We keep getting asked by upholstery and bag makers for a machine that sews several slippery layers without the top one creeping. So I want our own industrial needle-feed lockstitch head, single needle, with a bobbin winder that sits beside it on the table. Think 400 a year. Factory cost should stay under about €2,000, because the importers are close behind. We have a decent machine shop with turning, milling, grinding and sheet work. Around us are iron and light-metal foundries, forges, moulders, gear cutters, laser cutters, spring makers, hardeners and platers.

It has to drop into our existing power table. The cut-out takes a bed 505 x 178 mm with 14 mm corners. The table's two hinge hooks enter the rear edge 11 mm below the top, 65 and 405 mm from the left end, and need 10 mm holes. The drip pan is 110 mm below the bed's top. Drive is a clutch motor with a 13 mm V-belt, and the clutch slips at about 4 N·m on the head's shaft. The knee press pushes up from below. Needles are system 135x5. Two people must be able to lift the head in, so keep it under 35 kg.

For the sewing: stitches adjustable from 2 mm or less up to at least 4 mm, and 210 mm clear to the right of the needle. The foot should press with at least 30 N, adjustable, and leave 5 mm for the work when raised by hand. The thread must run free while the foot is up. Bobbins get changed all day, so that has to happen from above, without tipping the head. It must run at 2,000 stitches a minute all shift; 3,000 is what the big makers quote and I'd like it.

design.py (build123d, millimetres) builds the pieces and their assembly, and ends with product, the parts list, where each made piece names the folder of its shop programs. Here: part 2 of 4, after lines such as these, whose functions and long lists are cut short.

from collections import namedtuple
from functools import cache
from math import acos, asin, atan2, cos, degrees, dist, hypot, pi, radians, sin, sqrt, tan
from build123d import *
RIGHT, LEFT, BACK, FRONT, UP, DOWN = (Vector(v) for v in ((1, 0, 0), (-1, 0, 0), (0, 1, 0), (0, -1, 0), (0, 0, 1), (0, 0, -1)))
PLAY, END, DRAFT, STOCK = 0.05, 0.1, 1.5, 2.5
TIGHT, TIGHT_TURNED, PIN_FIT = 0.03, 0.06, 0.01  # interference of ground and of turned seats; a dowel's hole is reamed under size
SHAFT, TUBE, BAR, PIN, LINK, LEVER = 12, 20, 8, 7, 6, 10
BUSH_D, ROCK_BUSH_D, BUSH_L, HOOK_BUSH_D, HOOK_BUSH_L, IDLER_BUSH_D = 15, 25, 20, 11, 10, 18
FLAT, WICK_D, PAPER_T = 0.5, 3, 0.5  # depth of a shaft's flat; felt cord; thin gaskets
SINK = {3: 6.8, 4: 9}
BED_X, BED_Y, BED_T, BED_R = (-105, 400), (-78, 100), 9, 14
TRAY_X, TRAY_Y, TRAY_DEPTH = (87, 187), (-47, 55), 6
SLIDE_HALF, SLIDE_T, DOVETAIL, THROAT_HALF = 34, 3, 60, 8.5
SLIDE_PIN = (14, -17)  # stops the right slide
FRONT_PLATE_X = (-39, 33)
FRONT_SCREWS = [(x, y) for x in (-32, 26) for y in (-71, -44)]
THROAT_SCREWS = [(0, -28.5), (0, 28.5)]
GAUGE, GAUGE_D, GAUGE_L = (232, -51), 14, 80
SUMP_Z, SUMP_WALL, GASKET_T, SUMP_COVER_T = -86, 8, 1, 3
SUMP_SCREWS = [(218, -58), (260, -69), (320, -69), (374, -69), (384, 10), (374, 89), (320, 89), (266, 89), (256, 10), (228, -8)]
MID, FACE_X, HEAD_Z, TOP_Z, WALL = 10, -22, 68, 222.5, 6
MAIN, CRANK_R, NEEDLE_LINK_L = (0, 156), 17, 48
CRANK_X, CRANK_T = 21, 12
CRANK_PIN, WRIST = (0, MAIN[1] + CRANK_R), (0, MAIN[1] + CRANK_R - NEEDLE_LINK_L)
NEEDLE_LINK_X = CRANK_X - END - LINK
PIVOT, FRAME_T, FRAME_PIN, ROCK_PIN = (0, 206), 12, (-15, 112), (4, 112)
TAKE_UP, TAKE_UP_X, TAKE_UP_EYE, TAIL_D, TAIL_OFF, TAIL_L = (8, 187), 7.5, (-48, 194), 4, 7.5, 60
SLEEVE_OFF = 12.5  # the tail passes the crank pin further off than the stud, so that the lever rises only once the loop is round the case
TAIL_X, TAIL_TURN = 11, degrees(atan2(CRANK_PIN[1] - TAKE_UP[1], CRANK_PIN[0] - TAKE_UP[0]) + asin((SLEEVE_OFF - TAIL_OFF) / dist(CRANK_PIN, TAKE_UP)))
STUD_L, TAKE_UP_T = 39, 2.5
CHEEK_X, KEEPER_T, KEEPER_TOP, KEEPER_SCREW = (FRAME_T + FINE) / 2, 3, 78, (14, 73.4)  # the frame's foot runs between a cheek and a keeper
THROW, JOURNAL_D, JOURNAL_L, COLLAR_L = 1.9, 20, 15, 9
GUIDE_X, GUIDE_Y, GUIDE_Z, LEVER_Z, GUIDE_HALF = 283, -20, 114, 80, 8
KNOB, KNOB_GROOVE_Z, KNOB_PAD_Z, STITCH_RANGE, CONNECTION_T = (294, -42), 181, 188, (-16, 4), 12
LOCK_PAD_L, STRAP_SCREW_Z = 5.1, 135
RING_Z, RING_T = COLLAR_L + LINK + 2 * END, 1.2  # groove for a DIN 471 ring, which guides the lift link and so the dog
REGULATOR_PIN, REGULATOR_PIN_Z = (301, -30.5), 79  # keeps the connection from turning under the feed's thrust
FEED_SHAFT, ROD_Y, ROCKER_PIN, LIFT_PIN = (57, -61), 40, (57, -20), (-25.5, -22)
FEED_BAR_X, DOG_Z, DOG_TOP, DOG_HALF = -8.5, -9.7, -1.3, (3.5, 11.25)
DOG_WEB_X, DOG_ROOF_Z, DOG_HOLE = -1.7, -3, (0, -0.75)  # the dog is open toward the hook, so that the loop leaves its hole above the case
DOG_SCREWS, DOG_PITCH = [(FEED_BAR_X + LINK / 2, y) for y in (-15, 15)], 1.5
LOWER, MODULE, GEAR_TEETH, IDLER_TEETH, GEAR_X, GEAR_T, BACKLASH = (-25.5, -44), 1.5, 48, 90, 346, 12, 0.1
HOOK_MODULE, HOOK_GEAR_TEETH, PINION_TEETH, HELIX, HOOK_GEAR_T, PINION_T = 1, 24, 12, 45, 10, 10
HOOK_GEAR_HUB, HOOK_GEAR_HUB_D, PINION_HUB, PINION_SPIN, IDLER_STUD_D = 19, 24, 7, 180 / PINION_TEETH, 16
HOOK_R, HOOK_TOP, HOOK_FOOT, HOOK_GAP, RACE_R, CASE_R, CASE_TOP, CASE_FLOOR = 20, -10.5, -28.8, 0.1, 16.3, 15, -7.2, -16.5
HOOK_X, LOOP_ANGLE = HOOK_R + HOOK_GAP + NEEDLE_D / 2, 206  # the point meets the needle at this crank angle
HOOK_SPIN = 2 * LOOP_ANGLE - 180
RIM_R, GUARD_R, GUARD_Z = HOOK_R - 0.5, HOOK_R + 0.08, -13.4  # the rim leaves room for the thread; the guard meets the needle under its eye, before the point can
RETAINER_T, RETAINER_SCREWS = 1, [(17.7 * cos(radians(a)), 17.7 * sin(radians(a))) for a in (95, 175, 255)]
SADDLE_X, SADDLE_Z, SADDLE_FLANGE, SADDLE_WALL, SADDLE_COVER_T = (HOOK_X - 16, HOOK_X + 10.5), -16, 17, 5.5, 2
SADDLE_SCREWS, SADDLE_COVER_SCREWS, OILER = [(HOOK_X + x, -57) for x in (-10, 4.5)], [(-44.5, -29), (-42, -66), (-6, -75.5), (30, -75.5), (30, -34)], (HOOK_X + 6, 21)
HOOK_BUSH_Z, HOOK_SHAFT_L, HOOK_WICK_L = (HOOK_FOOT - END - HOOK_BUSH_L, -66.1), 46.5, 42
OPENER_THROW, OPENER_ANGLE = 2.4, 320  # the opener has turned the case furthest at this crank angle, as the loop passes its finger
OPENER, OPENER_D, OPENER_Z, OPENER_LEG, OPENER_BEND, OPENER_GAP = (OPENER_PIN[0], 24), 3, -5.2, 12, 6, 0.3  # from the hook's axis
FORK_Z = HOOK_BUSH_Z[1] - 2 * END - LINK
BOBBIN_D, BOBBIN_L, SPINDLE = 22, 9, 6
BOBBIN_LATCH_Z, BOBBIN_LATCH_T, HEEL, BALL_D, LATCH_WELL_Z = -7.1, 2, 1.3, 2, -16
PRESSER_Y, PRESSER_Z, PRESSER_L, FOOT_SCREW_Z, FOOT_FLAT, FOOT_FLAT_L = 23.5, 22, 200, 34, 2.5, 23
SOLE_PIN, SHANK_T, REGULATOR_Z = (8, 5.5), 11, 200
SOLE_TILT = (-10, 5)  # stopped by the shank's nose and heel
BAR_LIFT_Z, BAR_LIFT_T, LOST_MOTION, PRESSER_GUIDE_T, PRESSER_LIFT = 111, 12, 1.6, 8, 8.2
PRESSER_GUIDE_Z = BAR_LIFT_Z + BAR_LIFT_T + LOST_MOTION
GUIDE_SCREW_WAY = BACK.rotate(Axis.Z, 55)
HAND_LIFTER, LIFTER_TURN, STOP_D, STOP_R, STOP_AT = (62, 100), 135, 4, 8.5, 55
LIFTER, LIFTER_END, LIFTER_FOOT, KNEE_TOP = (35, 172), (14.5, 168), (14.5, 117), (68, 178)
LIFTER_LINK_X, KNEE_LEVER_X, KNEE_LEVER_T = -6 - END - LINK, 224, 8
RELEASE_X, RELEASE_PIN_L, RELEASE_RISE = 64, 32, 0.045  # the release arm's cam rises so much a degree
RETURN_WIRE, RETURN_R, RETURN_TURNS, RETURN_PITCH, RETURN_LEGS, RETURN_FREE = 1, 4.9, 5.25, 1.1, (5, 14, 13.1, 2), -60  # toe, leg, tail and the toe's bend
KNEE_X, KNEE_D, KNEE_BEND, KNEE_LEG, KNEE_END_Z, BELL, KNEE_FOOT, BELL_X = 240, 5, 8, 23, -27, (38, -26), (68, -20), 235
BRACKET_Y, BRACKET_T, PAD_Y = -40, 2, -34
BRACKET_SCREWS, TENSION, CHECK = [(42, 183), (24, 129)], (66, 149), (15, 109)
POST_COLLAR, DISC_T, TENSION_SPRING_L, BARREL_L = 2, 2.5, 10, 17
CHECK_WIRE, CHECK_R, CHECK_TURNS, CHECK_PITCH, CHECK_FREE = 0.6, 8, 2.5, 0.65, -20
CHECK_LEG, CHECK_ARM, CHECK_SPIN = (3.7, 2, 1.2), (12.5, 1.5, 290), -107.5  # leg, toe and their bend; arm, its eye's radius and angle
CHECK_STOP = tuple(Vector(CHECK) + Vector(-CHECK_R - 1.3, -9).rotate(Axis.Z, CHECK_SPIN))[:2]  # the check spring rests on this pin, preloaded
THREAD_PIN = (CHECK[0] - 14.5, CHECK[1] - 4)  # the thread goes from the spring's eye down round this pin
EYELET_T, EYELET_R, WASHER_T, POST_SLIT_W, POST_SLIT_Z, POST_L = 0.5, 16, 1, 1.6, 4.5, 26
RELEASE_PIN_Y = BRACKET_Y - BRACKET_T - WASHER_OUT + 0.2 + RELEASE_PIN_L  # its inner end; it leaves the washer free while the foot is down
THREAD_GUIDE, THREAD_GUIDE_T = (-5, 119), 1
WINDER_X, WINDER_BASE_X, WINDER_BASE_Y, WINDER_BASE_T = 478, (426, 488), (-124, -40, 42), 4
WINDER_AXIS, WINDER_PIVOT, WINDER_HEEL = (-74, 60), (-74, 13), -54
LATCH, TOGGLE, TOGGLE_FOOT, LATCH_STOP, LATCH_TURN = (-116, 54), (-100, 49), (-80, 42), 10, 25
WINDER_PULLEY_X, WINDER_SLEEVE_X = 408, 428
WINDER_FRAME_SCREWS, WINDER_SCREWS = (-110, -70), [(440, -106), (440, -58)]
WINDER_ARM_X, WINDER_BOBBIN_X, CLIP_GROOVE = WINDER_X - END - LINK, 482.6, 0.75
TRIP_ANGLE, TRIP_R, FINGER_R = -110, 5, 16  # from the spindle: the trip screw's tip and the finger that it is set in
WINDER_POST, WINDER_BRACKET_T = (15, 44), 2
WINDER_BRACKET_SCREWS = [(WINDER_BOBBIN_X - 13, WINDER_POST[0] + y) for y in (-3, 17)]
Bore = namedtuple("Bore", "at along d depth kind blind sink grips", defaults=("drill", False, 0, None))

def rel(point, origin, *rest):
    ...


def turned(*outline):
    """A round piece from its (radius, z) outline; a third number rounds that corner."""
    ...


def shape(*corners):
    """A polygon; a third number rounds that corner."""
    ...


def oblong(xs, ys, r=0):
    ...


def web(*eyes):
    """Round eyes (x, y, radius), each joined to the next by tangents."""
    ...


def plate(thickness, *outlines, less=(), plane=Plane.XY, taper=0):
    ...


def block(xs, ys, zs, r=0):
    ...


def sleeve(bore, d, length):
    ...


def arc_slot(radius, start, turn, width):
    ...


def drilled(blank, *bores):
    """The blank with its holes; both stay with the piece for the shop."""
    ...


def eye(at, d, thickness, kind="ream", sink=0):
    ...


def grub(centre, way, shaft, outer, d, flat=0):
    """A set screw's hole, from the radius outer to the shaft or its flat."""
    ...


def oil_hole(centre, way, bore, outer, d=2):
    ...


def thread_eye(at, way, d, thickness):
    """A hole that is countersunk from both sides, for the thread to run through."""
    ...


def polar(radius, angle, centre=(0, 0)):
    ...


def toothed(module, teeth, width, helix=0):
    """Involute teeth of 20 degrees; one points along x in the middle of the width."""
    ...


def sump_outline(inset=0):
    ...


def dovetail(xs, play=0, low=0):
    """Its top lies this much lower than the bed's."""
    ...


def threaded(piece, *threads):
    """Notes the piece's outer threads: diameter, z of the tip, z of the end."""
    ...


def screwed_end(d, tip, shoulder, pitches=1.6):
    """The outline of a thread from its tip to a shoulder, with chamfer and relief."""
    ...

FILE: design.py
def gear(module, teeth, width, bore, hub_d, hub, screw, helix=0, flat=FLAT):
    """Two set screws hold it, the first on the shaft's flat."""
    boss, tip = [(hub_d / 2 - 0.4, -hub), (hub_d / 2, 0.4 - hub), (hub_d / 2, 0)], module * (teeth / 2 / cos(radians(helix)) + 1)
    with BuildPart() as wheel:
        add(toothed(module, teeth, width, helix))
        add(turned((0, -hub), *boss, (0, 0)))
        Cylinder(bore / 2, 80, mode=Mode.SUBTRACT)
    centre = (0, 0, min(hub / 2, 5) - hub)
    piece = drilled(wheel.part, grub(centre, RIGHT, bore, hub_d / 2, screw, flat), grub(centre, BACK, bore, hub_d / 2, screw))
    piece.blank = turned((bore / 2, -hub), *boss, (tip, 0), (tip, width), (bore / 2, width))
    return piece


@cache
def make_shaft_gear():
    return gear(MODULE, GEAR_TEETH, GEAR_T, SHAFT, 26, 10, 6)


@cache
def make_idler():
    return toothed(MODULE, IDLER_TEETH, GEAR_T) - Cylinder(IDLER_BUSH_D / 2, 80)


@cache
def make_hook_gear():
    """The hook is timed at this hub, which stands out of the saddle and has no flat under it."""
    return gear(HOOK_MODULE, HOOK_GEAR_TEETH, HOOK_GEAR_T, SHAFT, HOOK_GEAR_HUB_D, HOOK_GEAR_HUB, 6, HELIX, 0)


@cache
def make_pinion():
    return gear(HOOK_MODULE, PINION_TEETH, PINION_T, BAR, 14, PINION_HUB, 4, HELIX)


CRANK_SCREW_WAY = FRONT.rotate(Axis.Z, 68)


@cache
def make_crank():
    weight = shape((-11, 3), (-24, -6), (-24, -30), (24, -30), (24, -6), (11, 3)) & web((0, 0, 24))
    blank = plate(CRANK_T, web((0, 0, 12), (0, CRANK_R, 8)), weight)
    return drilled(blank, eye((0, 0), SHAFT, CRANK_T), eye((0, CRANK_R), BAR, CRANK_T),
                   grub((0, 0, CRANK_T / 2), FRONT, SHAFT, 24, 6, FLAT), grub((0, 0, CRANK_T / 2), CRANK_SCREW_WAY, SHAFT, 24, 6), grub((0, CRANK_R, CRANK_T / 2), BACK, BAR, 8, 4, FLAT))


def link(a, b, holes, radii=(6.5, 6.5), thickness=LINK, waist=4, more=()):
    """A flat link from a, its origin, to b; each hole is (diameter, kind)."""
    b = rel(b, a)
    blank = plate(thickness, web((0, 0, radii[0])), web((*b, radii[1])), web((0, 0, waist), (*b, waist)))
    return drilled(blank, *[eye(p, d, thickness, kind) for p, (d, kind) in zip(((0, 0), b), holes)], *more)


RUNS, HOLDS = (PIN, "ream"), (5, "tap")


@cache
def make_needle_link():
    return link(CRANK_PIN, WRIST, ((BAR, "ream"), RUNS), (7.5, 7), more=[oil_hole((0, -NEEDLE_LINK_L, LINK / 2), BACK.rotate(Axis.Z, 55), PIN, 7)])


@cache
def make_rocking_link():
    return link(ROCK_PIN, FRAME_PIN, (RUNS, RUNS), waist=5)


def trunnion(d, start, shoulder, length):
    """A round body about a cross hole at z = 0, with a pin on its end."""
    r = (PIN - PLAY) / 2
    return turned((0, start), (d / 2 - 0.4, start), (d / 2, start + 0.4), (d / 2, shoulder), (r, shoulder), (r, shoulder + length - 0.4), (r - 0.4, shoulder + length), (0, shoulder + length))


@cache
def make_bar_clamp():
    return drilled(trunnion(12, -9, NEEDLE_LINK_X - END, LINK), Bore((0, 6, 0), FRONT, BAR, 12, "ream"), grub((0, 0, 0), DOWN, BAR, 9, 5))


@cache
def make_needle_frame():
    outline = shape((7, 70, 2), (7, 82, 2), (-9, 82, 2), (-9, 135, 2), (7, 135, 2), (7, 147, 2), (-7, 147, 2), (-7, 190, 6), (0, 200), (-6, 207), (-14, 192, 12),
                    (-18, 140, 20), (-20, 112, 20), (-16, 88, 10), (-11, 80, 4), (-7, 70, 2))
    blank = plate(FRAME_T, Pos(0, -PIVOT[1]) * outline, web((0, 0, 7)), web((*rel(FRAME_PIN, PIVOT), 7)))
    return drilled(blank, eye((0, 0), BAR, FRAME_T), eye(rel(FRAME_PIN, PIVOT), PIN, FRAME_T), Bore((0, 70 - PIVOT[1], FRAME_T / 2), BACK, BAR, 79, "ream"),
                   oil_hole((0, 0, FRAME_T / 2), BACK, BAR, 7))


@cache
def make_frame_keeper():
    return drilled(plate(KEEPER_T, oblong((-8, 18), (HEAD_Z + 1, KEEPER_TOP - 0.2), 1)), eye(KEEPER_SCREW, 3.4, KEEPER_T, "drill"))


TAIL_WAY = RIGHT.rotate(Axis.Z, TAIL_TURN)
TAIL_SIDE = TAIL_WAY.rotate(Axis.Z, 90)


def tail_lug(radius, off):
    """A hub with a lug for the take-up's tail, which passes beside the bore."""
    with BuildSketch() as outline:
        Circle(radius)
        add(Rot(0, 0, TAIL_TURN) * oblong((-radius, radius), (0, off + 4), 2))
    return outline.sketch


def tail_hole(off, z, d):
    return Bore(TAIL_SIDE * off - TAIL_WAY * 7 + UP * z, TAIL_WAY, d, 14, "ream")


@cache
def make_take_up_lever():
    tip = rel(TAKE_UP_EYE, TAKE_UP)
    with BuildPart() as lever:
        add(plate(7, tail_lug(7, TAIL_OFF)))
        add(plate(TAKE_UP_T, web((0, 0, 5), (-22, 2, 3.2), (-42, 5.5, 2.4), (*tip, 2.2)), web((*tip, 3.2))))
        fillet([e for e in lever.edges().filter_by(Axis.Z) if 6.5 < hypot(e.center().X, e.center().Y) < 7.5 and e.length < 3 and e.center().X < -2], 2)
    return drilled(lever.part, eye((0, 0), BAR, 7), *thread_eye((*tip, 0), UP, 2.5, TAKE_UP_T), tail_hole(TAIL_OFF, TAIL_X - TAKE_UP_X, TAIL_D - PIN_FIT), oil_hole((0, 0, 3.5), -TAIL_WAY, BAR, 7))


@cache
def make_take_up_sleeve():
    """Oil that runs down the tail passes on to the crank pin."""
    z = TAIL_X - NEEDLE_LINK_X + END + 8
    return drilled(plate(8, tail_lug(6.8, SLEEVE_OFF)), eye((0, 0), BAR, 8), oil_hole((0, 0, z), TAIL_SIDE, BAR, SLEEVE_OFF + 4), tail_hole(SLEEVE_OFF, z, TAIL_D + PLAY))


def lever(shaft, hub, screw, way, *ends, thickness=LEVER):
    """A hub with a set screw, and an arm to each end (place, hole, kind)."""
    blank = plate(thickness, web((0, 0, hub)), *[web((0, 0, min(hub, 11)), (*p, 7)) for p, _, _ in ends])
    return drilled(blank, eye((0, 0), shaft, thickness), *[eye(p, d, thickness, kind) for p, d, kind in ends], grub((0, 0, thickness / 2), way, shaft, hub, screw))


@cache
def make_needle_lever():
    return lever(TUBE, 16, 6, RIGHT, (rel(ROCK_PIN, MAIN), *HOLDS))


@cache
def make_feed_lever():
    return lever(TUBE, 16, 6, BACK, (rel((GUIDE_Y, LEVER_Z), MAIN), *RUNS), ((ROD_Y, 0), *HOLDS))


@cache
def make_feed_arm():
    return lever(SHAFT, 12, 6, FRONT, ((ROD_Y - FEED_SHAFT[0], 0), *HOLDS))


@cache
def make_feed_rocker():
    return lever(SHAFT, 12, 6, FRONT, (rel(ROCKER_PIN, FEED_SHAFT), *HOLDS))

@cache
def make_feed_rod():
    return link((ROD_Y, MAIN[1]), (ROD_Y, FEED_SHAFT[1]), (RUNS, RUNS))


@cache
def make_eccentric():
    r, length = (JOURNAL_D - PLAY) / 2, COLLAR_L + JOURNAL_L
    blank = Pos(0, -THROW) * turned((0, 0), (12.1, 0), (12.5, 0.4), (12.5, COLLAR_L), (r, COLLAR_L), (r, RING_Z), (9.5, RING_Z), (9.5, RING_Z + RING_T + END),
                                    (r, RING_Z + RING_T + END), (r, length - 0.4), (r - 0.4, length), (0, length))
    return drilled(blank, eye((0, 0), SHAFT, length), grub((0, 0, COLLAR_L / 2), FRONT, SHAFT, 12.5 + THROW, 5))


@cache
def make_eccentric_strap():
    screw_z = STRAP_SCREW_Z - MAIN[1] + THROW
    blank = plate(12, web((0, 0, 14.5)), shape((0, 9), (GUIDE_Y - 8, 9, 3), (GUIDE_Y - 8, screw_z - 4, 2), (GUIDE_Y + 8, screw_z - 4, 1), (GUIDE_Y + 8, -14.5, 2.2), (0, -14)))
    return drilled(blank, eye((0, 0), JOURNAL_D, 12), Bore((GUIDE_Y, 9, 6), FRONT, BAR, 13 - screw_z, "ream"), grub((GUIDE_Y, screw_z, 6), RIGHT, BAR, 8, 4))


@cache
def make_guide():
    return drilled(trunnion(14, -7, GUIDE_HALF, LEVER), Bore((0, 7, 0), FRONT, BAR, 14, "ream"))


@cache
def make_connection():
    face, y = GUIDE_X + GUIDE_HALF + END - KNOB[0], GUIDE_Y - KNOB[1]
    blank = plate(CONNECTION_T, web((0, 0, 9)), oblong((face, 12), (-7, y + 7), 2))
    return drilled(blank, eye((0, 0), SHAFT, CONNECTION_T), eye(rel(REGULATOR_PIN, KNOB), 6 + PLAY, CONNECTION_T),
                   Bore((face, y, CONNECTION_T / 2), RIGHT, PIN, 12 - face, "ream"), grub((0, 0, CONNECTION_T / 2), RIGHT, SHAFT, 12, 5))


@cache
def make_stitch_knob():
    """z counts from the groove that the locating screw runs in."""
    r, pad_z = (SHAFT - PLAY) / 2, KNOB_PAD_Z - KNOB_GROOVE_Z
    blank = turned((0, -39), *screwed_end(8, -39, -7), (r, -7), (r, -2.1), (3.6, -2.1), (3.6, 2.1), (r, 2.1), (r, 17), (11, 17), (11.5, 17.5), (11.5, 23.5), (11, 24), (0, 24))
    return threaded(drilled(blank, Bore((0, 0, 24), DOWN, 5, 18, "tap", True), Bore((r, 0, pad_z), LEFT, 5.1, r)), (8, -39, -9))


@cache
def make_lock_screw():
    """Its cone drives the pad against the knob's bore; z counts from the pad's axis."""
    return threaded(turned((0, 0), (0.61, 0), (1.98, 2.37), *screwed_end(5, 3, 19), (7.5, 19), (8, 19.5), (8, 24), (6.5, 25.5), (0, 25.5)), (5, 3, 17.7))


@cache
def make_lock_pad():
    """Its cone lies along the lock screw's, its crown in the bore."""
    return turned((0, 0), (0.5, 0), (2.5, 1.15), (2.5, LOCK_PAD_L - 0.55), (1.2, LOCK_PAD_L, 5.5), (0, LOCK_PAD_L))


@cache
def make_lift_link():
    return link((LOWER[0], LOWER[1] - THROW), LIFT_PIN, ((JOURNAL_D, "ream"), RUNS), (13.5, 6.5), waist=5.5, more=[oil_hole((0, 0, LINK / 2), BACK.rotate(Axis.Z, 55), JOURNAL_D, 13.5)])


@cache
def make_feed_bar():
    seat = shape((-19, -20), (-19, DOG_Z, 1), (19, DOG_Z, 1), (19, -20))
    blank = plate(LINK, web((*ROCKER_PIN, 6.5), (0, -21, 5), (*LIFT_PIN, 6)), seat)
    return drilled(blank, eye(ROCKER_PIN, PIN, LINK), eye(LIFT_PIN, 5, LINK, "tap"), *[Bore((y, DOG_Z, LINK / 2), FRONT, 3, 6, "tap", True) for _, y in DOG_SCREWS],
                   oil_hole((*ROCKER_PIN, LINK / 2), RIGHT, PIN, 6.5))


DOG_GROOVES, DOG_GROOVE_DEPTH, DOG_BASE_Z = [(k + 0.5) * DOG_PITCH for k in range(-7, 7)], 0.6, -6.8


def dog_block():
    with BuildPart() as dog:
        add(block((FEED_BAR_X - 1.1, DOG_HALF[0]), (-19.5, 19.5), (DOG_Z, DOG_BASE_Z), 1.5))
        add(block((-DOG_HALF[0], DOG_HALF[0]), (-DOG_HALF[1], DOG_HALF[1]), (DOG_Z, DOG_TOP)))
    return dog.part


@cache
def make_feed_dog():
    with BuildPart() as dog:
        add(dog_block())
        add(block((DOG_WEB_X, 5), (-21, 21), (DOG_Z - 1, DOG_ROOF_Z)), mode=Mode.SUBTRACT)
        for y in DOG_GROOVES:
            add(plate(10, shape((y, DOG_TOP - DOG_GROOVE_DEPTH), (y + 0.7, DOG_TOP + 0.1), (y - 0.7, DOG_TOP + 0.1)), plane=Plane.YZ.offset(-5)), mode=Mode.SUBTRACT)
    return drilled(dog.part, Bore((*DOG_HOLE, DOG_TOP), DOWN, 2.1, DOG_TOP - DOG_ROOF_Z), *[Bore((*p, DOG_BASE_Z), DOWN, 3.4, DOG_BASE_Z - DOG_Z, sink=SINK[3]) for p in DOG_SCREWS])


# Hook unit
def saddle_outline():
    top = HOOK_BUSH_Z[0] + HOOK_BUSH_L
    return shape((-62.3, SADDLE_Z), (-46, SADDLE_Z), (-46, -22, 3.2), (-11.5, -22, 2), (-11.5, top, 3.2), (35, top, 3), (35, -78.5, 4), (-49, -78.5, 20),
                 (-49, SADDLE_Z - SADDLE_FLANGE, 3.2), (-62.3, SADDLE_Z - SADDLE_FLANGE, 1))


def saddle_room():
    """The oil bath that the gears and the opener's fork run in."""
    (upper, lower), floor = HOOK_BUSH_Z, FORK_Z - END
    return web((*LOWER, 19)) + shape((-16, upper), (31.2, upper, 3.2), (31.2, lower + HOOK_BUSH_L, 3.2), (-8, lower + HOOK_BUSH_L), (-8, lower), (31.2, lower, 3.1), (31.2, floor, 3.1), (-16, floor, 3.2))


@cache
def make_saddle():
    """It rides on the lower shaft, which holds the gears' centres; its wide screw holes let the point be set to the needle."""
    (upper, lower), (x0, x1) = HOOK_BUSH_Z, SADDLE_X
    top, width = upper + HOOK_BUSH_L, x1 - x0
    with BuildPart() as saddle:
        add(plate(width, saddle_outline()))
        add(plate(width, saddle_room(), plane=Plane.XY.offset(SADDLE_WALL)), mode=Mode.SUBTRACT)
    return drilled(saddle.part, Bore((0, top, HOOK_X - x0), FRONT, HOOK_BUSH_D, top - lower, "ream"), Bore((*LOWER, 0), UP, SHAFT, SADDLE_WALL, "ream"),
                   Bore((OPENER[1], top, HOOK_X + OPENER[0] - x0), FRONT, OPENER_D + PLAY, top - lower, "ream"), Bore((OILER[1], top, OILER[0] - x0), FRONT, 5 - PIN_FIT, HOOK_BUSH_L, "ream"),
                   *[Bore((y, SADDLE_Z, x - x0), FRONT, 6, SADDLE_FLANGE) for x, y in SADDLE_SCREWS], *[Bore((*p, width), DOWN, 3, 6.5, "tap", True) for p in SADDLE_COVER_SCREWS])


def saddle_lid(thickness, play):
    return plate(thickness, saddle_outline() & oblong((-49, 40), (-80, -22)), less=[web((*LOWER, HOOK_GEAR_HUB_D / 2 + play)), *[web((*p, 1.7)) for p in SADDLE_COVER_SCREWS]])


@cache
def make_saddle_cover():
    return saddle_lid(SADDLE_COVER_T, 0.8)


@cache
def make_saddle_gasket():
    """It wipes the hook gear's hub, above the oil."""
    return saddle_lid(PAPER_T, PLAY)


@cache
def make_opener():
    return wire(OPENER_D, FilletPolyline((0, -OPENER_LEG, 0), (0, 0, 0), (0, 0, FORK_Z - OPENER_Z), radius=OPENER_BEND).wire())


@cache
def make_opener_fork():
    ends = [(0, s * (OPENER_THROW + 0.5) - OPENER[1]) for s in (1, -1)]
    blank = plate(LINK, web((0, 0, 4), (*ends[1], 4)), oblong((0, 5), (-3, 3), 1), less=[web(*[(*p, OPENER_D / 2) for p in ends])])
    return drilled(blank, eye((0, 0), OPENER_D + PLAY, LINK), grub((0, 0, LINK / 2), RIGHT, OPENER_D + PLAY, 5, 3))


HOOK_FLOOR, BEAK_X, HOOK_UNDERSIDE = -19, 9.5, -21
HOOK_RIM = web((0, 0, RIM_R)) + shape((15, 0), polar(RIM_R, -17), polar(HOOK_R + 0.2, -6), polar(HOOK_R + 0.2, 3), polar(RIM_R, 14))  # only point and guard stand out to the needle
HOOK_MOUTH = shape((HOOK_R + 3, 0.5), (HOOK_R - 0.1, 0), polar(17.6, 16), polar(13, 45), polar(12, -55), polar(26, -55), polar(28, -20))
GUARD = oblong((18.2, HOOK_R + 1), (-6, 3))
UNDER_BEAK = shape((0.6, HOOK_FLOOR, 1.6), (15, HOOK_FLOOR, 1.6), (4, -12.2), (-4, -9.4), (-4, GUARD_Z), (0.6, GUARD_Z))  # y and z: the loop slides down this ramp, to pass under the case
BALANCE, BALANCE_X = oblong((-9, 24), (-26, -16.5), 3.2), -8.5  # cut away opposite the mouth


def hook_round():
    return turned((BAR / 2, HOOK_FOOT), (8, HOOK_FOOT), (8, HOOK_UNDERSIDE), (GUARD_R - 0.5, HOOK_UNDERSIDE), (GUARD_R, HOOK_UNDERSIDE + 0.5), (GUARD_R, GUARD_Z), (HOOK_R, GUARD_Z + END),
                  (HOOK_R, HOOK_TOP), (RACE_R, HOOK_TOP), (RACE_R, HOOK_TOP - 1.5), (CASE_R + 0.4, HOOK_TOP - 1.5), (CASE_R + 0.4, HOOK_FLOOR), (BAR / 2, HOOK_FLOOR))


@cache
def make_hook():
    """The point lies on x and leads clockwise; the needle guard is one piece with it"""
    with BuildPart() as hook:
        add(hook_round())
        add(plate(30, HOOK_RIM, plane=Plane.XY.offset(HOOK_FOOT)), mode=Mode.INTERSECT)
        add(plate(10, HOOK_MOUTH, plane=Plane.XY.offset(GUARD_Z)), mode=Mode.SUBTRACT)
        add(plate(10, HOOK_MOUTH, less=[GUARD], plane=Plane.XY.offset(HOOK_FLOOR)), mode=Mode.SUBTRACT)
        add(plate(HOOK_R, UNDER_BEAK, plane=Plane.YZ.offset(BEAK_X)), mode=Mode.SUBTRACT)
        add(plate(-HOOK_R, BALANCE, plane=Plane.YZ.offset(BALANCE_X)), mode=Mode.SUBTRACT)
    return drilled(hook.part, *[grub((0, 0, -25), RIGHT.rotate(Axis.Z, PINION_SPIN - HOOK_SPIN + a), BAR, 8, 4, flat) for a, flat in ((0, FLAT), (90, 0))],
                   *[Bore((*p, HOOK_TOP), DOWN, 1.6, 4, "tap", True) for p in RETAINER_SCREWS])


@cache
def make_retainer():
    """Its screws are sunk, so that the thread passes over them."""
    with BuildSketch() as ring:
        Circle(RIM_R)
        Circle(CASE_R + 0.4, mode=Mode.SUBTRACT)
        add(shape((0, 0), polar(30, -85), (40, -30), (40, 30), polar(30, 75)), mode=Mode.SUBTRACT)
    return drilled(plate(RETAINER_T, ring.sketch), *[eye(p, 1.8, RETAINER_T, "drill", 3) for p in RETAINER_SCREWS])


# The case lies below the thread's run from the dog's hole. Its finger and the opener's lug stand on its rim, with flanks of 45 degrees that the loop rides over
CROWN_R, CASE_FINGER_Z, FINGER_HALF, CASE_PLAY, LUG_Z, POST_Z = (12.2, 13.5), -2.2, 0.3, 1, -4.8, -5.9
FINGER_FOOT = FINGER_HALF + CASE_FINGER_Z - CASE_TOP
LUG_X = OPENER[0] - OPENER_D / 2 - OPENER_GAP
LUG_FOOT = LUG_X - 0.8 - LUG_Z + CASE_TOP
CROWN, CASE_POST = web((0, 0, CROWN_R[1])) - web((0, 0, CROWN_R[0])), web((0, 0, (SPINDLE - END) / 2))
CASE_FINGER, CASE_LUG = CROWN & oblong((-CASE_R, 0), (-FINGER_FOOT, FINGER_FOOT)), CROWN & oblong((LUG_FOOT, LUG_X), (0, CASE_R))
CASE_WELL, LATCH_SLOT, LATCH_SLOT_Z = web((0, 0, BOBBIN_D / 2 + 0.3)) - CASE_POST, oblong((-5, 5), (-BOBBIN_LATCH_T / 2 - END, BOBBIN_LATCH_T / 2 + END)), BOBBIN_LATCH_Z - 2
CASE_RIM_R, CASE_SEAT_Z, CASE_LAND_Z, CASE_SPRING_T = 13.2, -9, -8.8, 0.25
CASE_SCREWS = [polar(CASE_RIM_R, a) for a in (260, 277)]
# Each cut from above, with its floor: the gap in the rib, whose hooked end holds the loop back; the land that the
# spring presses the bobbin thread on; the spring's seat, which also bares the bobbin's flange for a finger nail
CASE_CUTS = [(arc_slot(CASE_R + 1.9, 155, 55, 4) + web((*polar(CASE_R + 0.6, 150), 1.7)), HOOK_TOP - 1.8), (arc_slot(CASE_RIM_R, 218, 62, 6), CASE_LAND_Z), (arc_slot(CASE_RIM_R, 240, 40, 6), CASE_SEAT_Z)]


def case_round(top):
    rib = RACE_R - PLAY
    return turned((0, -18.5), (CASE_R - 2.5, -18.5), (CASE_R, -16), (CASE_R, HOOK_TOP - 1.5), (rib, HOOK_TOP - 1.5), (rib, HOOK_TOP - END), (CASE_R, HOOK_TOP - END), (CASE_R, CASE_TOP - 2),
                  (CROWN_R[1], CASE_TOP), *[(CROWN_R[1], top)] * (top > CASE_TOP), (0, top))


@cache
def make_bobbin_case():
    gable = shape((-FINGER_FOOT, CASE_TOP), (FINGER_FOOT, CASE_TOP), (FINGER_HALF, CASE_FINGER_Z), (-FINGER_HALF, CASE_FINGER_Z))
    ramp, rim = shape((LUG_FOOT, CASE_TOP), (LUG_X, CASE_TOP), (LUG_X, LUG_Z), (LUG_X - 0.8, LUG_Z)), Plane.XY.offset(CASE_TOP)
    with BuildPart() as case:
        add(case_round(CASE_TOP))
        add(plate(6, CROWN, plane=rim) & plate(-CASE_R, gable, plane=Plane.YZ))
        add(plate(6, CROWN, plane=rim) & plate(-CASE_R, ramp, plane=Plane.XZ))
        add(plate(POST_Z - CASE_TOP, CASE_POST, plane=rim))
        for outline, floor in ((CASE_WELL, CASE_FLOOR), (LATCH_SLOT, LATCH_SLOT_Z), *CASE_CUTS):
            add(plate(-floor, outline, plane=Plane.XY.offset(floor)), mode=Mode.SUBTRACT)
    return drilled(case.part, Bore((0, 0, LATCH_SLOT_Z), DOWN, BALL_D + END, LATCH_SLOT_Z - LATCH_WELL_Z, blind=True), Bore((0, -SPINDLE / 2, BOBBIN_LATCH_Z), BACK, 1, SPINDLE),
                   *[Bore((*p, CASE_SEAT_Z), DOWN, 1.6, 3.5, "tap", True) for p in CASE_SCREWS])


@cache
def make_bobbin_latch():
    """A sprung ball under its square heel keeps it down over the bobbin, or upright to let the bobbin off."""
    outline = shape((HEEL, -HEEL, 0.4), (HEEL, HEEL, 0.4), (-6, HEEL, 2), (-8, -0.2), (-HEEL, -0.2), (-HEEL, -HEEL, 0.4))
    return drilled(plate(BOBBIN_LATCH_T, outline), eye((0, 0), 1.1, BOBBIN_LATCH_T, "drill"))


@cache
def make_case_spring():
    """One screw holds it; the other, nearer the tip, sets the tension. The bobbin thread is drawn through the slit into the eye, where its pull keeps it."""
    thread = polar(CASE_RIM_R, 219)
    return plate(CASE_SPRING_T, arc_slot(CASE_RIM_R, 218, 60, 3.2), less=[web((*thread, 0.45)), web((*thread, 0.2), (*polar(CASE_RIM_R + 2.2, 229), 0.2)), *[web((*p, 0.85)) for p in CASE_SCREWS]])


@cache
def make_bobbin():
    r, bore = BOBBIN_D / 2, SPINDLE / 2
    return turned((bore, 0), (r, 0), (r, 0.9), (4, 0.9), (4, BOBBIN_L - 0.9), (r, BOBBIN_L - 0.9), (r, BOBBIN_L), (bore, BOBBIN_L))


# Plates of the bed
NOTCH_Y, NOTCH_Z = 0.02 - CASE_PLAY / 2, CASE_FINGER_Z + FINGER_HALF + CASE_PLAY / 2  # the vee for the case's finger, which the hook drags against its rear flank


def throat_blank(stock=0):
    window = oblong((-DOG_HALF[0] - 0.4, DOG_HALF[0] + 0.4), (-DOG_HALF[1] - 3.5, DOG_HALF[1] + 3.5), 0.5)
    return plate(SLIDE_T + stock, oblong((-THROAT_HALF, THROAT_HALF), (0.25 - SLIDE_HALF, SLIDE_HALF - 0.25), 0.5), less=[window], plane=Plane.XY.offset(-SLIDE_T))


@cache
def make_throat_plate():
    with BuildPart() as piece:
        add(throat_blank())
        add(plate(10, shape((NOTCH_Y, NOTCH_Z), (NOTCH_Y - 2, NOTCH_Z - 2), (NOTCH_Y + 2, NOTCH_Z - 2)), plane=Plane.YZ), mode=Mode.SUBTRACT)
    return drilled(piece.part, *[Bore((*p, 0), DOWN, 3.4, SLIDE_T, sink=SINK[3]) for p in THROAT_SCREWS])


LEFT_SLIDE_X, RIGHT_SLIDE_X = (BED_X[0], -THROAT_HALF - END), (THROAT_HALF + END, TRAY_X[0] + 1)
SLIDE_RISE = END * tan(radians(DOVETAIL))  # the plungers lift the slides so far, flush with the bed; they are drawn down


@cache
def make_left_slide():
    return drilled(dovetail(LEFT_SLIDE_X, END, SLIDE_RISE), Bore((BED_X[0] + 8, 0, -SLIDE_RISE), DOWN, 3, SLIDE_T - SLIDE_RISE, sink=5))


@cache
def make_right_slide():
    return drilled(dovetail(RIGHT_SLIDE_X, END, SLIDE_RISE), Bore((TRAY_X[0] - 8, 0, -SLIDE_RISE), DOWN, 3, SLIDE_T - SLIDE_RISE, sink=5),
                   Bore((*SLIDE_PIN, -SLIDE_RISE), DOWN, 3 - PIN_FIT, SLIDE_T - SLIDE_RISE, "ream"))


@cache
def make_front_plate():
    """Its rear edge carries on the slides' dovetail."""
    with BuildPart() as piece:
        add(block((FRONT_PLATE_X[0] + 0.2, FRONT_PLATE_X[1] - 0.2), (BED_Y[0] + 0.2, -SLIDE_HALF - END), (-SLIDE_T, 0)))
        add(dovetail(FRONT_PLATE_X, -END), mode=Mode.SUBTRACT)
    return drilled(piece.part, *[Bore((*p, 0), DOWN, 3.4, SLIDE_T, sink=SINK[3]) for p in FRONT_SCREWS])


@cache
def make_oil_gauge():
    """A light rod, bonded in: its cone throws the light back until oil covers it. The sump is full when all its top is dark."""
    r = GAUGE_D / 2
    return turned((0, 0), (r - 0.4, 0), (r, 0.4), (r, GAUGE_L - r + 0.4), (0.4, GAUGE_L), (0, GAUGE_L))


@cache
def make_sump_cover():
    return plate(SUMP_COVER_T, sump_outline(-1), less=[web((*p, 2.25)) for p in SUMP_SCREWS])


@cache
def make_gasket():
    return plate(GASKET_T, sump_outline(-1.5), less=[sump_outline(SUMP_WALL + 1.5), *[web((*p, 2.25)) for p in SUMP_SCREWS]])


# Presser foot
SOLE_T, SOLE_HALF, SHANK_Z = 2.5, 7, 3
SHANK_CHANNEL = oblong((PRESSER_Z - 3.2, 50), ((SHANK_T - BAR) / 2, (SHANK_T + BAR) / 2), 3.1)  # straddles the bar, so that the foot can't swing on its screw


def shank_side():
    (y, z), back = SOLE_PIN, PRESSER_Y + FOOT_FLAT + 4
    nose, heel = (y + (z - SOLE_T - (z - SHANK_Z) * cos(radians(a))) / sin(radians(a)) for a in SOLE_TILT)
    return plate(SHANK_T, shape((PRESSER_Y - 1, 44, 1), (PRESSER_Y - 1, 17.3, 2), (11.5, 8.2, 5.5), (nose, 8.2, 2.4), (nose, SHANK_Z), (heel, SHANK_Z), (21, 6.5, 6), (back, 16, 8), (back, 44, 1)))


@cache
def make_foot_shank():
    seat = PRESSER_Y + FOOT_FLAT
    with BuildPart() as shank:
        add(shank_side())
        add(plate(-6, SHANK_CHANNEL, plane=Plane.YZ.offset(seat)), mode=Mode.SUBTRACT)
    return drilled(shank.part, eye(SOLE_PIN, 2 - PIN_FIT, SHANK_T), Bore((seat + 4, FOOT_SCREW_Z, SHANK_T / 2), LEFT, 3.4, 4))

SOLE_SIDE = shape((-15, 3.6), (-8, 0, 12), (20, 0), (20, SOLE_T), *[(SOLE_PIN[0] + y, *rest) for y, *rest in ((3.5, SOLE_T, 1.6), (3, 8.5, 2.4), (-3, 8.5, 2.4), (-3.5, SOLE_T, 1.6))], (-8, SOLE_T, 9), (-14.2, 5.2))

SOLE_FORK, SOLE_SLOT = oblong((-SHANK_T / 2 - END, SHANK_T / 2 + END), (-1, 24)), web((0, -19, 1.1), (0, 3.5, 1.1))


def sole_side():
    return plate(2 * SOLE_HALF, SOLE_SIDE, plane=Plane.YZ.offset(-SOLE_HALF))


@cache
def make_sole():
    with BuildPart() as sole:
        add(sole_side())
        add(plate(8, SOLE_FORK, plane=Plane.XY.offset(SOLE_T)), mode=Mode.SUBTRACT)
        add(plate(8, SOLE_SLOT, plane=Plane.XY.offset(-1)), mode=Mode.SUBTRACT)
    return drilled(sole.part, Bore((SOLE_HALF, *SOLE_PIN), LEFT, 2.1, 2 * SOLE_HALF))


@cache
def make_presser_regulator():
    return threaded(turned((BAR / 2, 0), *screwed_end(12, 0, 32), (7.5, 32), (8, 32.5), (8, 38), (7, 39), (BAR / 2, 39)), (12, 0, 30.4))


@cache
def make_presser_guide():
    """Set on the bar; its tail runs in the head's slot."""
    blank = plate(PRESSER_GUIDE_T, web((0, 0, 5.9), (GUIDE_SCREW_WAY.X * 4.5, GUIDE_SCREW_WAY.Y * 4.5, 6)), oblong((-2.95, 2.95), (0, 30), 1))
    return drilled(blank, eye((0, 0), BAR, PRESSER_GUIDE_T), grub((0, 0, PRESSER_GUIDE_T / 2), GUIDE_SCREW_WAY, BAR, 10.5, 5))


@cache
def make_bar_lift():
    """Loose on the bar; either lifter raises it against the guide."""
    y = LIFTER_FOOT[0] - PRESSER_Y
    tail = oblong((-2.9, 2.9), (0, HAND_LIFTER[0] + 7 - PRESSER_Y), 1)
    return drilled(plate(BAR_LIFT_T, oblong((-6, 6), (y - 5, 7), 1), tail), eye((0, 0), BAR, BAR_LIFT_T), Bore((-6, y, LIFTER_FOOT[1] - BAR_LIFT_Z), RIGHT, 5, 12, "tap"))


@cache
def make_hand_lifter():
    """It hangs down at rest. Raised, its cam passes its highest point before the slot's end meets the stop pin."""
    with BuildSketch() as outline:
        add([web((5, -3, 14)), web((0, 0, 4.5), (*polar(38, -82), 3.5))])
        fillet([v for v in outline.vertices() if 12 < hypot(v.X, v.Y) < 20 and v.Y < -10], 5.5)
    return drilled(plate(LINK, outline.sketch, less=[arc_slot(STOP_R, STOP_AT - LIFTER_TURN, LIFTER_TURN, STOP_D + 0.1)]), eye((0, 0), PIN, LINK))


@cache
def make_lifter_lever():
    end = rel(LIFTER_END, LIFTER)
    return drilled(plate(LINK, web((0, 0, 7.5), (*end, 6.5))), eye((0, 0), BAR, LINK), eye(end, PIN, LINK), Bore((0, 8, LINK / 2), FRONT, 3 - PIN_FIT, 16, "ream"))


@cache
def make_lifter_link():
    """Pinned at both ends, so that either lifter turns the lifter shaft."""
    return link(LIFTER_END, LIFTER_FOOT, (HOLDS, RUNS), (6, 6.5))


@cache
def make_release_arm():
    """It reaches over the hollow shaft; as the foot rises, its cam pushes the release pin out."""
    y, z = rel((RELEASE_PIN_Y + 0.03, TENSION[1] + 0.6), LIFTER)
    rest = degrees(atan2(z, y))
    cam = [polar(hypot(y, z) + RELEASE_RISE * a, rest + a) for a in (-4, 14, 32)]
    inside = [polar(49.7, rest + a) for a in (32, 16, 0)]
    with BuildSketch() as outline:
        with BuildLine():
            ThreePointArc(cam)
            Line(cam[2], inside[0])
            ThreePointArc(inside)
            FilletPolyline(inside[2], (-46.5, -4.5), (-24, -4.5), (-20, -9.5), (0, -6.5), radius=5)
            Polyline((0, -6.5), (0, 5), (-42, 3))
            RadiusArc((-42, 3), (cam[0][0], -7), -10)
            Line((cam[0][0], -7), cam[0])
        make_face()
        add([web((0, 0, 6.5)), oblong((-4, 4), (0, 8), 1)])
    return drilled(plate(LINK, outline.sketch), eye((0, 0), BAR, LINK), eye((-RETURN_LEGS[1], -RETURN_R), RETURN_WIRE + 0.2, LINK, "drill"), grub((0, 0, LINK / 2), BACK, BAR, 8, 4))


@cache
def make_return_spring():
    """Round the lifter shaft: its toe sits in the release arm, its tail bears on the arm's rear wall."""
    r, (toe, leg, tail, knee), height = RETURN_R, RETURN_LEGS, RETURN_TURNS * RETURN_PITCH
    return wound(RETURN_WIRE, r, (0, height), FilletPolyline((-leg, -r, -toe), (-leg, -r, 0), (0, -r, 0), radius=knee), Line((r, 0, height), (r, tail, height)))


@cache
def make_knee_lever():
    end = rel(KNEE_TOP, LIFTER)
    return drilled(plate(KNEE_LEVER_T, web((0, 0, 7.5), (*end, 6))), eye((0, 0), BAR, KNEE_LEVER_T), eye(end, KNEE_D + 0.1, KNEE_LEVER_T, "drill"), Bore((0, 8, KNEE_LEVER_T / 2), FRONT, 3 - PIN_FIT, 16, "ream"))


def wire(d, *path):
    with BuildPart() as piece:
        with BuildLine() as line:
            add(path)
        with BuildSketch(Plane(path[0] @ 0, z_dir=path[0] % 0)):
            Circle(d / 2)
        sweep(path=line.wire())
    return piece.part


def wound(d, r, zs, *legs):
    """A torsion spring with its legs; the coil is drawn as a ring"""
    with BuildPart() as spring:
        add(plate(zs[1] - zs[0] + 0.8 * d, web((0, 0, r + 0.55 * d)), less=[web((0, 0, r - 0.55 * d))], plane=Plane.XY.offset(zs[0] - 0.4 * d)))
        add([wire(d, Wire(leg.edges())) for leg in legs])
    return spring.part


@cache
def make_knee_rod():
    return wire(KNEE_D, FilletPolyline((-KNEE_LEG, 0, 0), (0, 0, 0), (0, 0, KNEE_END_Z - KNEE_TOP[1]), radius=KNEE_BEND).wire())


@cache
def make_swivel():
    return drilled(trunnion(10, -5, KNEE_X - BELL_X, LINK), Bore((0, 5, 0), FRONT, KNEE_D, 10, "tap"))


@cache
def make_bell_crank():
    end = rel(KNEE_FOOT, BELL)
    return drilled(plate(LINK, web((-26, -6, 6), (0, 0, 8), (*end, 6.5))), eye((0, 0), PIN, LINK), eye(end, PIN, LINK))


# Thread path
@cache
def make_tension_bracket():
    outline = shape((36, 190, 5.9), (36, 146, 30), (14, 131, 8), (15, 122, 4), (1, 116, 10), (4, 96, 11), (27, 96, 11), (33, 124, 8), (76, 137, 9), (78, 158, 8), (64, 165, 4),
                    (76, 183, 4), (67, 189, 4), (56, 171, 3), (47, 190, 5))
    holes = [(*p, 2.25) for p in BRACKET_SCREWS] + [(*p, 2.6) for p in (TENSION, CHECK)] + [(55, 165, 1.5), (47, 159, 1.5), (46, 142, 1.5)]
    return drilled(plate(BRACKET_T, outline, web((*CHECK_STOP, 3.2), (*CHECK, 6), (*THREAD_PIN, 3.2)), less=[web(h) for h in holes]),
                   *[eye(p, 2 - PIN_FIT, BRACKET_T) for p in (CHECK_STOP, THREAD_PIN)])


@cache
def make_spacer():
    return sleeve(4.5, 10, PAD_Y - BRACKET_Y)


POST_SLIT = oblong((-POST_SLIT_W / 2, POST_SLIT_W / 2), (POST_SLIT_Z, POST_L + 3))


def post_round():
    return turned((0, -5.5), (2, -5.5), (2.5, -5), (2.5, 0), (10, 0), (10, POST_COLLAR), (2.5, POST_COLLAR), (2.5, POST_L - 0.5), (2, POST_L), (0, POST_L))


@cache
def make_post():
    """Bored for the release pin, and slit for the washer's bar; the prongs are spread a little to hold the nut."""
    with BuildPart() as post:
        add(post_round())
        with BuildSketch(Plane.XZ):
            add(POST_SLIT)
        extrude(amount=3, both=True, mode=Mode.SUBTRACT)
    return threaded(drilled(post.part, Bore((0, 0, -5.5), UP, 2.1, 13.5, blind=True)), (5, POST_L, 12), (5, -5.5, -1.5))


@cache
def make_release_washer():
    """The tension spring bears on it; the release pin lifts it by its bar."""
    return plate(WASHER_T, web((0, 0, 6.5)), less=[web((0, 0, 2.7)) - oblong((-0.6, 0.6), (-3, 3))])


@cache
def make_tension_disc():
    return turned((2.6, 0), (9, 0), (12, 1.7), (12, DISC_T), (8.5, DISC_T), (7.5, 1), (2.6, 1))


@cache
def make_thumb_nut():
    return drilled(turned((0, 0), (6.5, 0), (6.5, 2), (7.6, 2), (8, 2.4), (8, 7), (7, 8), (0, 8)), eye((0, 0), 5, 8, "tap"))


@cache
def make_barrel():
    """Turned to preload the check spring, then clamped by its nut."""
    neck, length = 2.5, BARREL_L - POST_COLLAR
    blank = turned((2.6, 0), (7, 0), (7, neck), (11, neck), (11, 7.5), (9, 8.5), (9, length - 0.5), (8.5, length), (2.6, length))
    return drilled(blank, Bore((CHECK_R, -1.7, neck), UP, 1.6, 3.8, blind=True))


@cache
def make_check_spring():
    """Its leg sits in the barrel, its coil lies round the barrel's neck; the thread runs over the floor of its eye and pulls it down."""
    r, z, (high, toe, knee), (arm, eye_r, eye_turn) = CHECK_R, CHECK_WIRE / 2, CHECK_LEG, CHECK_ARM
    top = z + CHECK_TURNS * CHECK_PITCH
    leg = FilletPolyline((r, -toe, top + high), (r, -toe, top), (r, 0, top), radius=knee)
    return wound(CHECK_WIRE, r, (z, top), leg, Line((-r, 0, z), (-r, -arm, z)) + CenterArc((eye_r - r, -arm, z), eye_r, 180, eye_turn))


def bent(thickness, radius, foot, leg, less=()):
    """A strip bent up through a right angle at y = 0: foot lies flat at y > 0, leg stands in x-z."""
    xs, r = (max(foot.bounding_box().min.X, leg.bounding_box().min.X), min(foot.bounding_box().max.X, leg.bounding_box().max.X)), radius + thickness
    with BuildPart() as piece:
        add(plate(thickness, foot, less=less))
        add(plate(-thickness, leg, plane=Plane.XZ))
        add(plate(xs[1] - xs[0], (web((r, r, r)) - web((r, r, radius))) & oblong((0, r), (0, r)), plane=Plane.YZ.offset(xs[0])))
    return piece.part


def tab(xs, start, end, *holes):
    """A flange from the bend at start to its rounded end, with holes (x, y, radius)."""
    r = min((xs[1] - xs[0]) / 2 - 0.3, 2.5)
    with BuildSketch() as flange:
        add(shape((xs[0], start), (xs[1], start), (xs[1], end, r), (xs[0], end, r)))
        add([web(h) for h in holes], mode=Mode.SUBTRACT)
    return flange.sketch


def eyelet(thickness, foot, leg, *eyes):
    """A bent strip with thread eyes (x, height, diameter) in its leg."""
    return drilled(bent(thickness, thickness, foot, leg), *[b for x, z, d in eyes for b in thread_eye((x, 0, z), BACK, d, thickness)])


# thickness, foot and leg of each bent strip
THREAD_GUIDE_STRIP = (THREAD_GUIDE_T, tab((-18, 4), 2, 9, (0, 6, 1.7)), tab((-18, 4), 2, 14))
LEAD_IN_STRIP = (1, tab((-4.5, 4.5), 2, 13, (0, 8.5, 2.25)), tab((-4.5, 4.5), 2, 15))
BAR_EYELET_STRIP = (0.5, tab((-2.5, 2.5), 1, 15, (0, 12, 1.35)), tab((-2.5, 2.5), 1, 4.5))
TENSION_EYELET_STRIP = (EYELET_T, tab((-4, 4), 1, EYELET_R + 5, (0, EYELET_R, 2.6)), tab((-4, 4), 1, 8))
WINDER_BRACKET_STRIP = (WINDER_BRACKET_T, tab((-10, 24), 4, 18, *[(y - WINDER_POST[0], WINDER_BOBBIN_X - x, 1.7) for x, y in WINDER_BRACKET_SCREWS]),
                        tab((-10, 24), 4, WINDER_POST[1] + 6, (0, WINDER_POST[1] - WINDER_BASE_T, 2.6)))
GUIDE_EYES, GUIDE_OUT = (-15, -4), 11


@cache
def make_thread_guide():
    return eyelet(*THREAD_GUIDE_STRIP, *[(x, GUIDE_OUT, 2.5) for x in GUIDE_EYES])


@cache
def make_lead_in_eyelet():
    return eyelet(*LEAD_IN_STRIP, (0, 7, 2.5), (0, 11.5, 2.5))


@cache
def make_bar_eyelet():
    return eyelet(*BAR_EYELET_STRIP, (0, 2.7, 1.5))


@cache
def make_tension_eyelet():
    return eyelet(*TENSION_EYELET_STRIP, (0, EYELET_T + POST_COLLAR + DISC_T, 2))


# Bobbin winder
WINDER_SPRING_Z = (2.5, 13)


@cache
def make_winder_base():
    (x0, x1), (y0, y1, y2) = WINDER_BASE_X, WINDER_BASE_Y
    outline = shape((x0, y0, 5), (x1, y0, 5), (x1, y2, 5), (x1 - 26, y2, 5), (x1 - 26, y1, 5), (x0, y1, 5))
    blank = plate(WINDER_BASE_T, outline, less=[web((x, y - 8, 2.25), (x, y + 8, 2.25)) for x, y in WINDER_SCREWS])
    return drilled(blank, *[Bore((WINDER_X + LINK / 2, y, 0), UP, 3.4, WINDER_BASE_T, sink=SINK[3]) for y in WINDER_FRAME_SCREWS],
                   Bore((WINDER_ARM_X + LINK / 2, WINDER_HEEL, WINDER_BASE_T), DOWN, 4.2, WINDER_BASE_T - WINDER_SPRING_Z[0], blind=True), *[eye(p, 3, WINDER_BASE_T, "tap") for p in WINDER_BRACKET_SCREWS])


@cache
def make_winder_bracket():
    """Holds the winder's thread eye, and its tension discs in line with the bobbin."""
    return eyelet(*WINDER_BRACKET_STRIP, (18, WINDER_POST[1] - WINDER_BASE_T, 2.5))


@cache
def make_winder_frame():
    t = WINDER_BASE_T
    outline = shape((-122, t), (-62, t), (-66, 21, 6), (-100, 17, 10), (-111, 28, 10), (-110, 61, 5), (-122, 61, 5))
    return drilled(plate(LINK, outline), eye(WINDER_PIVOT, 5, LINK, "tap"), eye(LATCH, 5, LINK, "tap"), eye(polar(LATCH_STOP, -90, LATCH), 4 - PIN_FIT, LINK),
                   *[Bore((y, t, LINK / 2), BACK, 3, 6, "tap", True) for y in WINDER_FRAME_SCREWS])


@cache
def make_winder_arm():
    blank = plate(LINK, web((*WINDER_PIVOT, 7), (*TOGGLE_FOOT, 7), (*WINDER_AXIS, 9)), shape((-74, 10), (WINDER_HEEL + 6, 10, 1), (WINDER_HEEL + 6, 18, 3), (-74, 20)))
    return drilled(blank, eye(WINDER_PIVOT, PIN, LINK), eye(TOGGLE_FOOT, PIN, LINK), eye(WINDER_AXIS, 11, LINK), Bore((WINDER_HEEL, 10, LINK / 2), BACK, 4.2, WINDER_SPRING_Z[1] - 10, blind=True))


@cache
def make_winder_sleeve():
    return sleeve(SPINDLE, 11 + TIGHT, WINDER_BOBBIN_X - CLIP_GROOVE - PLAY - WINDER_SLEEVE_X)


BOBBIN_SEAT_Z, BEAD_D = WINDER_BOBBIN_X - WINDER_PULLEY_X, SPINDLE + 0.06
SPINDLE_SLIT, SLIT_Z = oblong((-6, 6), (-1.3, 1.3)), BOBBIN_SEAT_Z + 1


def spindle_round():
    r, bead, seat, end = (SPINDLE - PLAY) / 2, BEAD_D / 2, BOBBIN_SEAT_Z, BOBBIN_SEAT_Z + BOBBIN_L
    return turned((0, 0), (r - 0.4, 0), (r, 0.4), (r, seat - CLIP_GROOVE), (2, seat - CLIP_GROOVE), (2, seat), (r, seat), (r, end - 1.5), (bead, end - 1), (bead, end + 0.4), (bead - 0.6, end + 1), (0, end + 1))


@cache
def make_winder_spindle():
    """Its slit end springs into the bobbin, which goes on by hand as far as the clip."""
    with BuildPart() as spindle:
        add(spindle_round())
        add(plate(BOBBIN_L + 1, SPINDLE_SLIT, plane=Plane.XY.offset(SLIT_Z)), mode=Mode.SUBTRACT)
    return spindle.part


@cache
def make_winder_pulley():
    length = WINDER_SLEEVE_X - END - WINDER_PULLEY_X
    wheel = turned((SPINDLE / 2, 0), (45.5, 0), (46, 0.5), (46, 11), (45.5, 11.5), (9, 11.5), (9, length), (SPINDLE / 2, length))
    return drilled(wheel, grub((0, 0, 16), BACK, SPINDLE, 9, 4))


@cache
def make_winder_latch():
    """Thumb lever, toggle arm and the finger with the screw that the filling bobbin pushes."""
    knee, seat, way = rel(TOGGLE, LATCH), Vector(rel(polar(FINGER_R, TRIP_ANGLE, WINDER_AXIS), LATCH)), RIGHT.rotate(Axis.Z, TRIP_ANGLE)
    finger = [(*tuple(seat + way.rotate(Axis.Z, 90) * k)[:2], 4) for k in (-4, 2.5)]
    blank = plate(LINK, web((-26, 4, 6), (0, 0, 8), (*knee, 6), *finger), web((0, 0, 8), (*polar(LATCH_STOP, -90 + LATCH_TURN / 2), 8)), less=[arc_slot(LATCH_STOP, -90, LATCH_TURN, 4.4)])
    return drilled(blank, eye((0, 0), PIN, LINK), eye(knee, 5, LINK, "tap"), Bore(seat + way * 4 + UP * LINK / 2, -way, 4, 8, "tap"))


@cache
def make_winder_link():
    return link(TOGGLE, TOGGLE_FOOT, (RUNS, HOLDS), (6.2, 6), waist=5)


# Springs: wire, outside, active coils, free and fitted length
SPRINGS = {"Presser spring": (1.4, 11.5, 20, 90, REGULATOR_Z - PRESSER_GUIDE_Z - PRESSER_GUIDE_T),
           "Tension spring": (0.8, 12, 4, 15, TENSION_SPRING_L),
           "Latch spring": (0.3, BALL_D, 8, 6.8, BOBBIN_LATCH_Z - HEEL - BALL_D - LATCH_WELL_Z),
           "Winder spring": (0.6, 4, 9, 13, WINDER_SPRING_Z[1] - WINDER_SPRING_Z[0])}


def make_spring(name):
    wire_d, d, _, _, length = SPRINGS[name]
    return turned((d / 2 - wire_d, 0), (d / 2, 0), (d / 2, length), (d / 2 - wire_d, length))
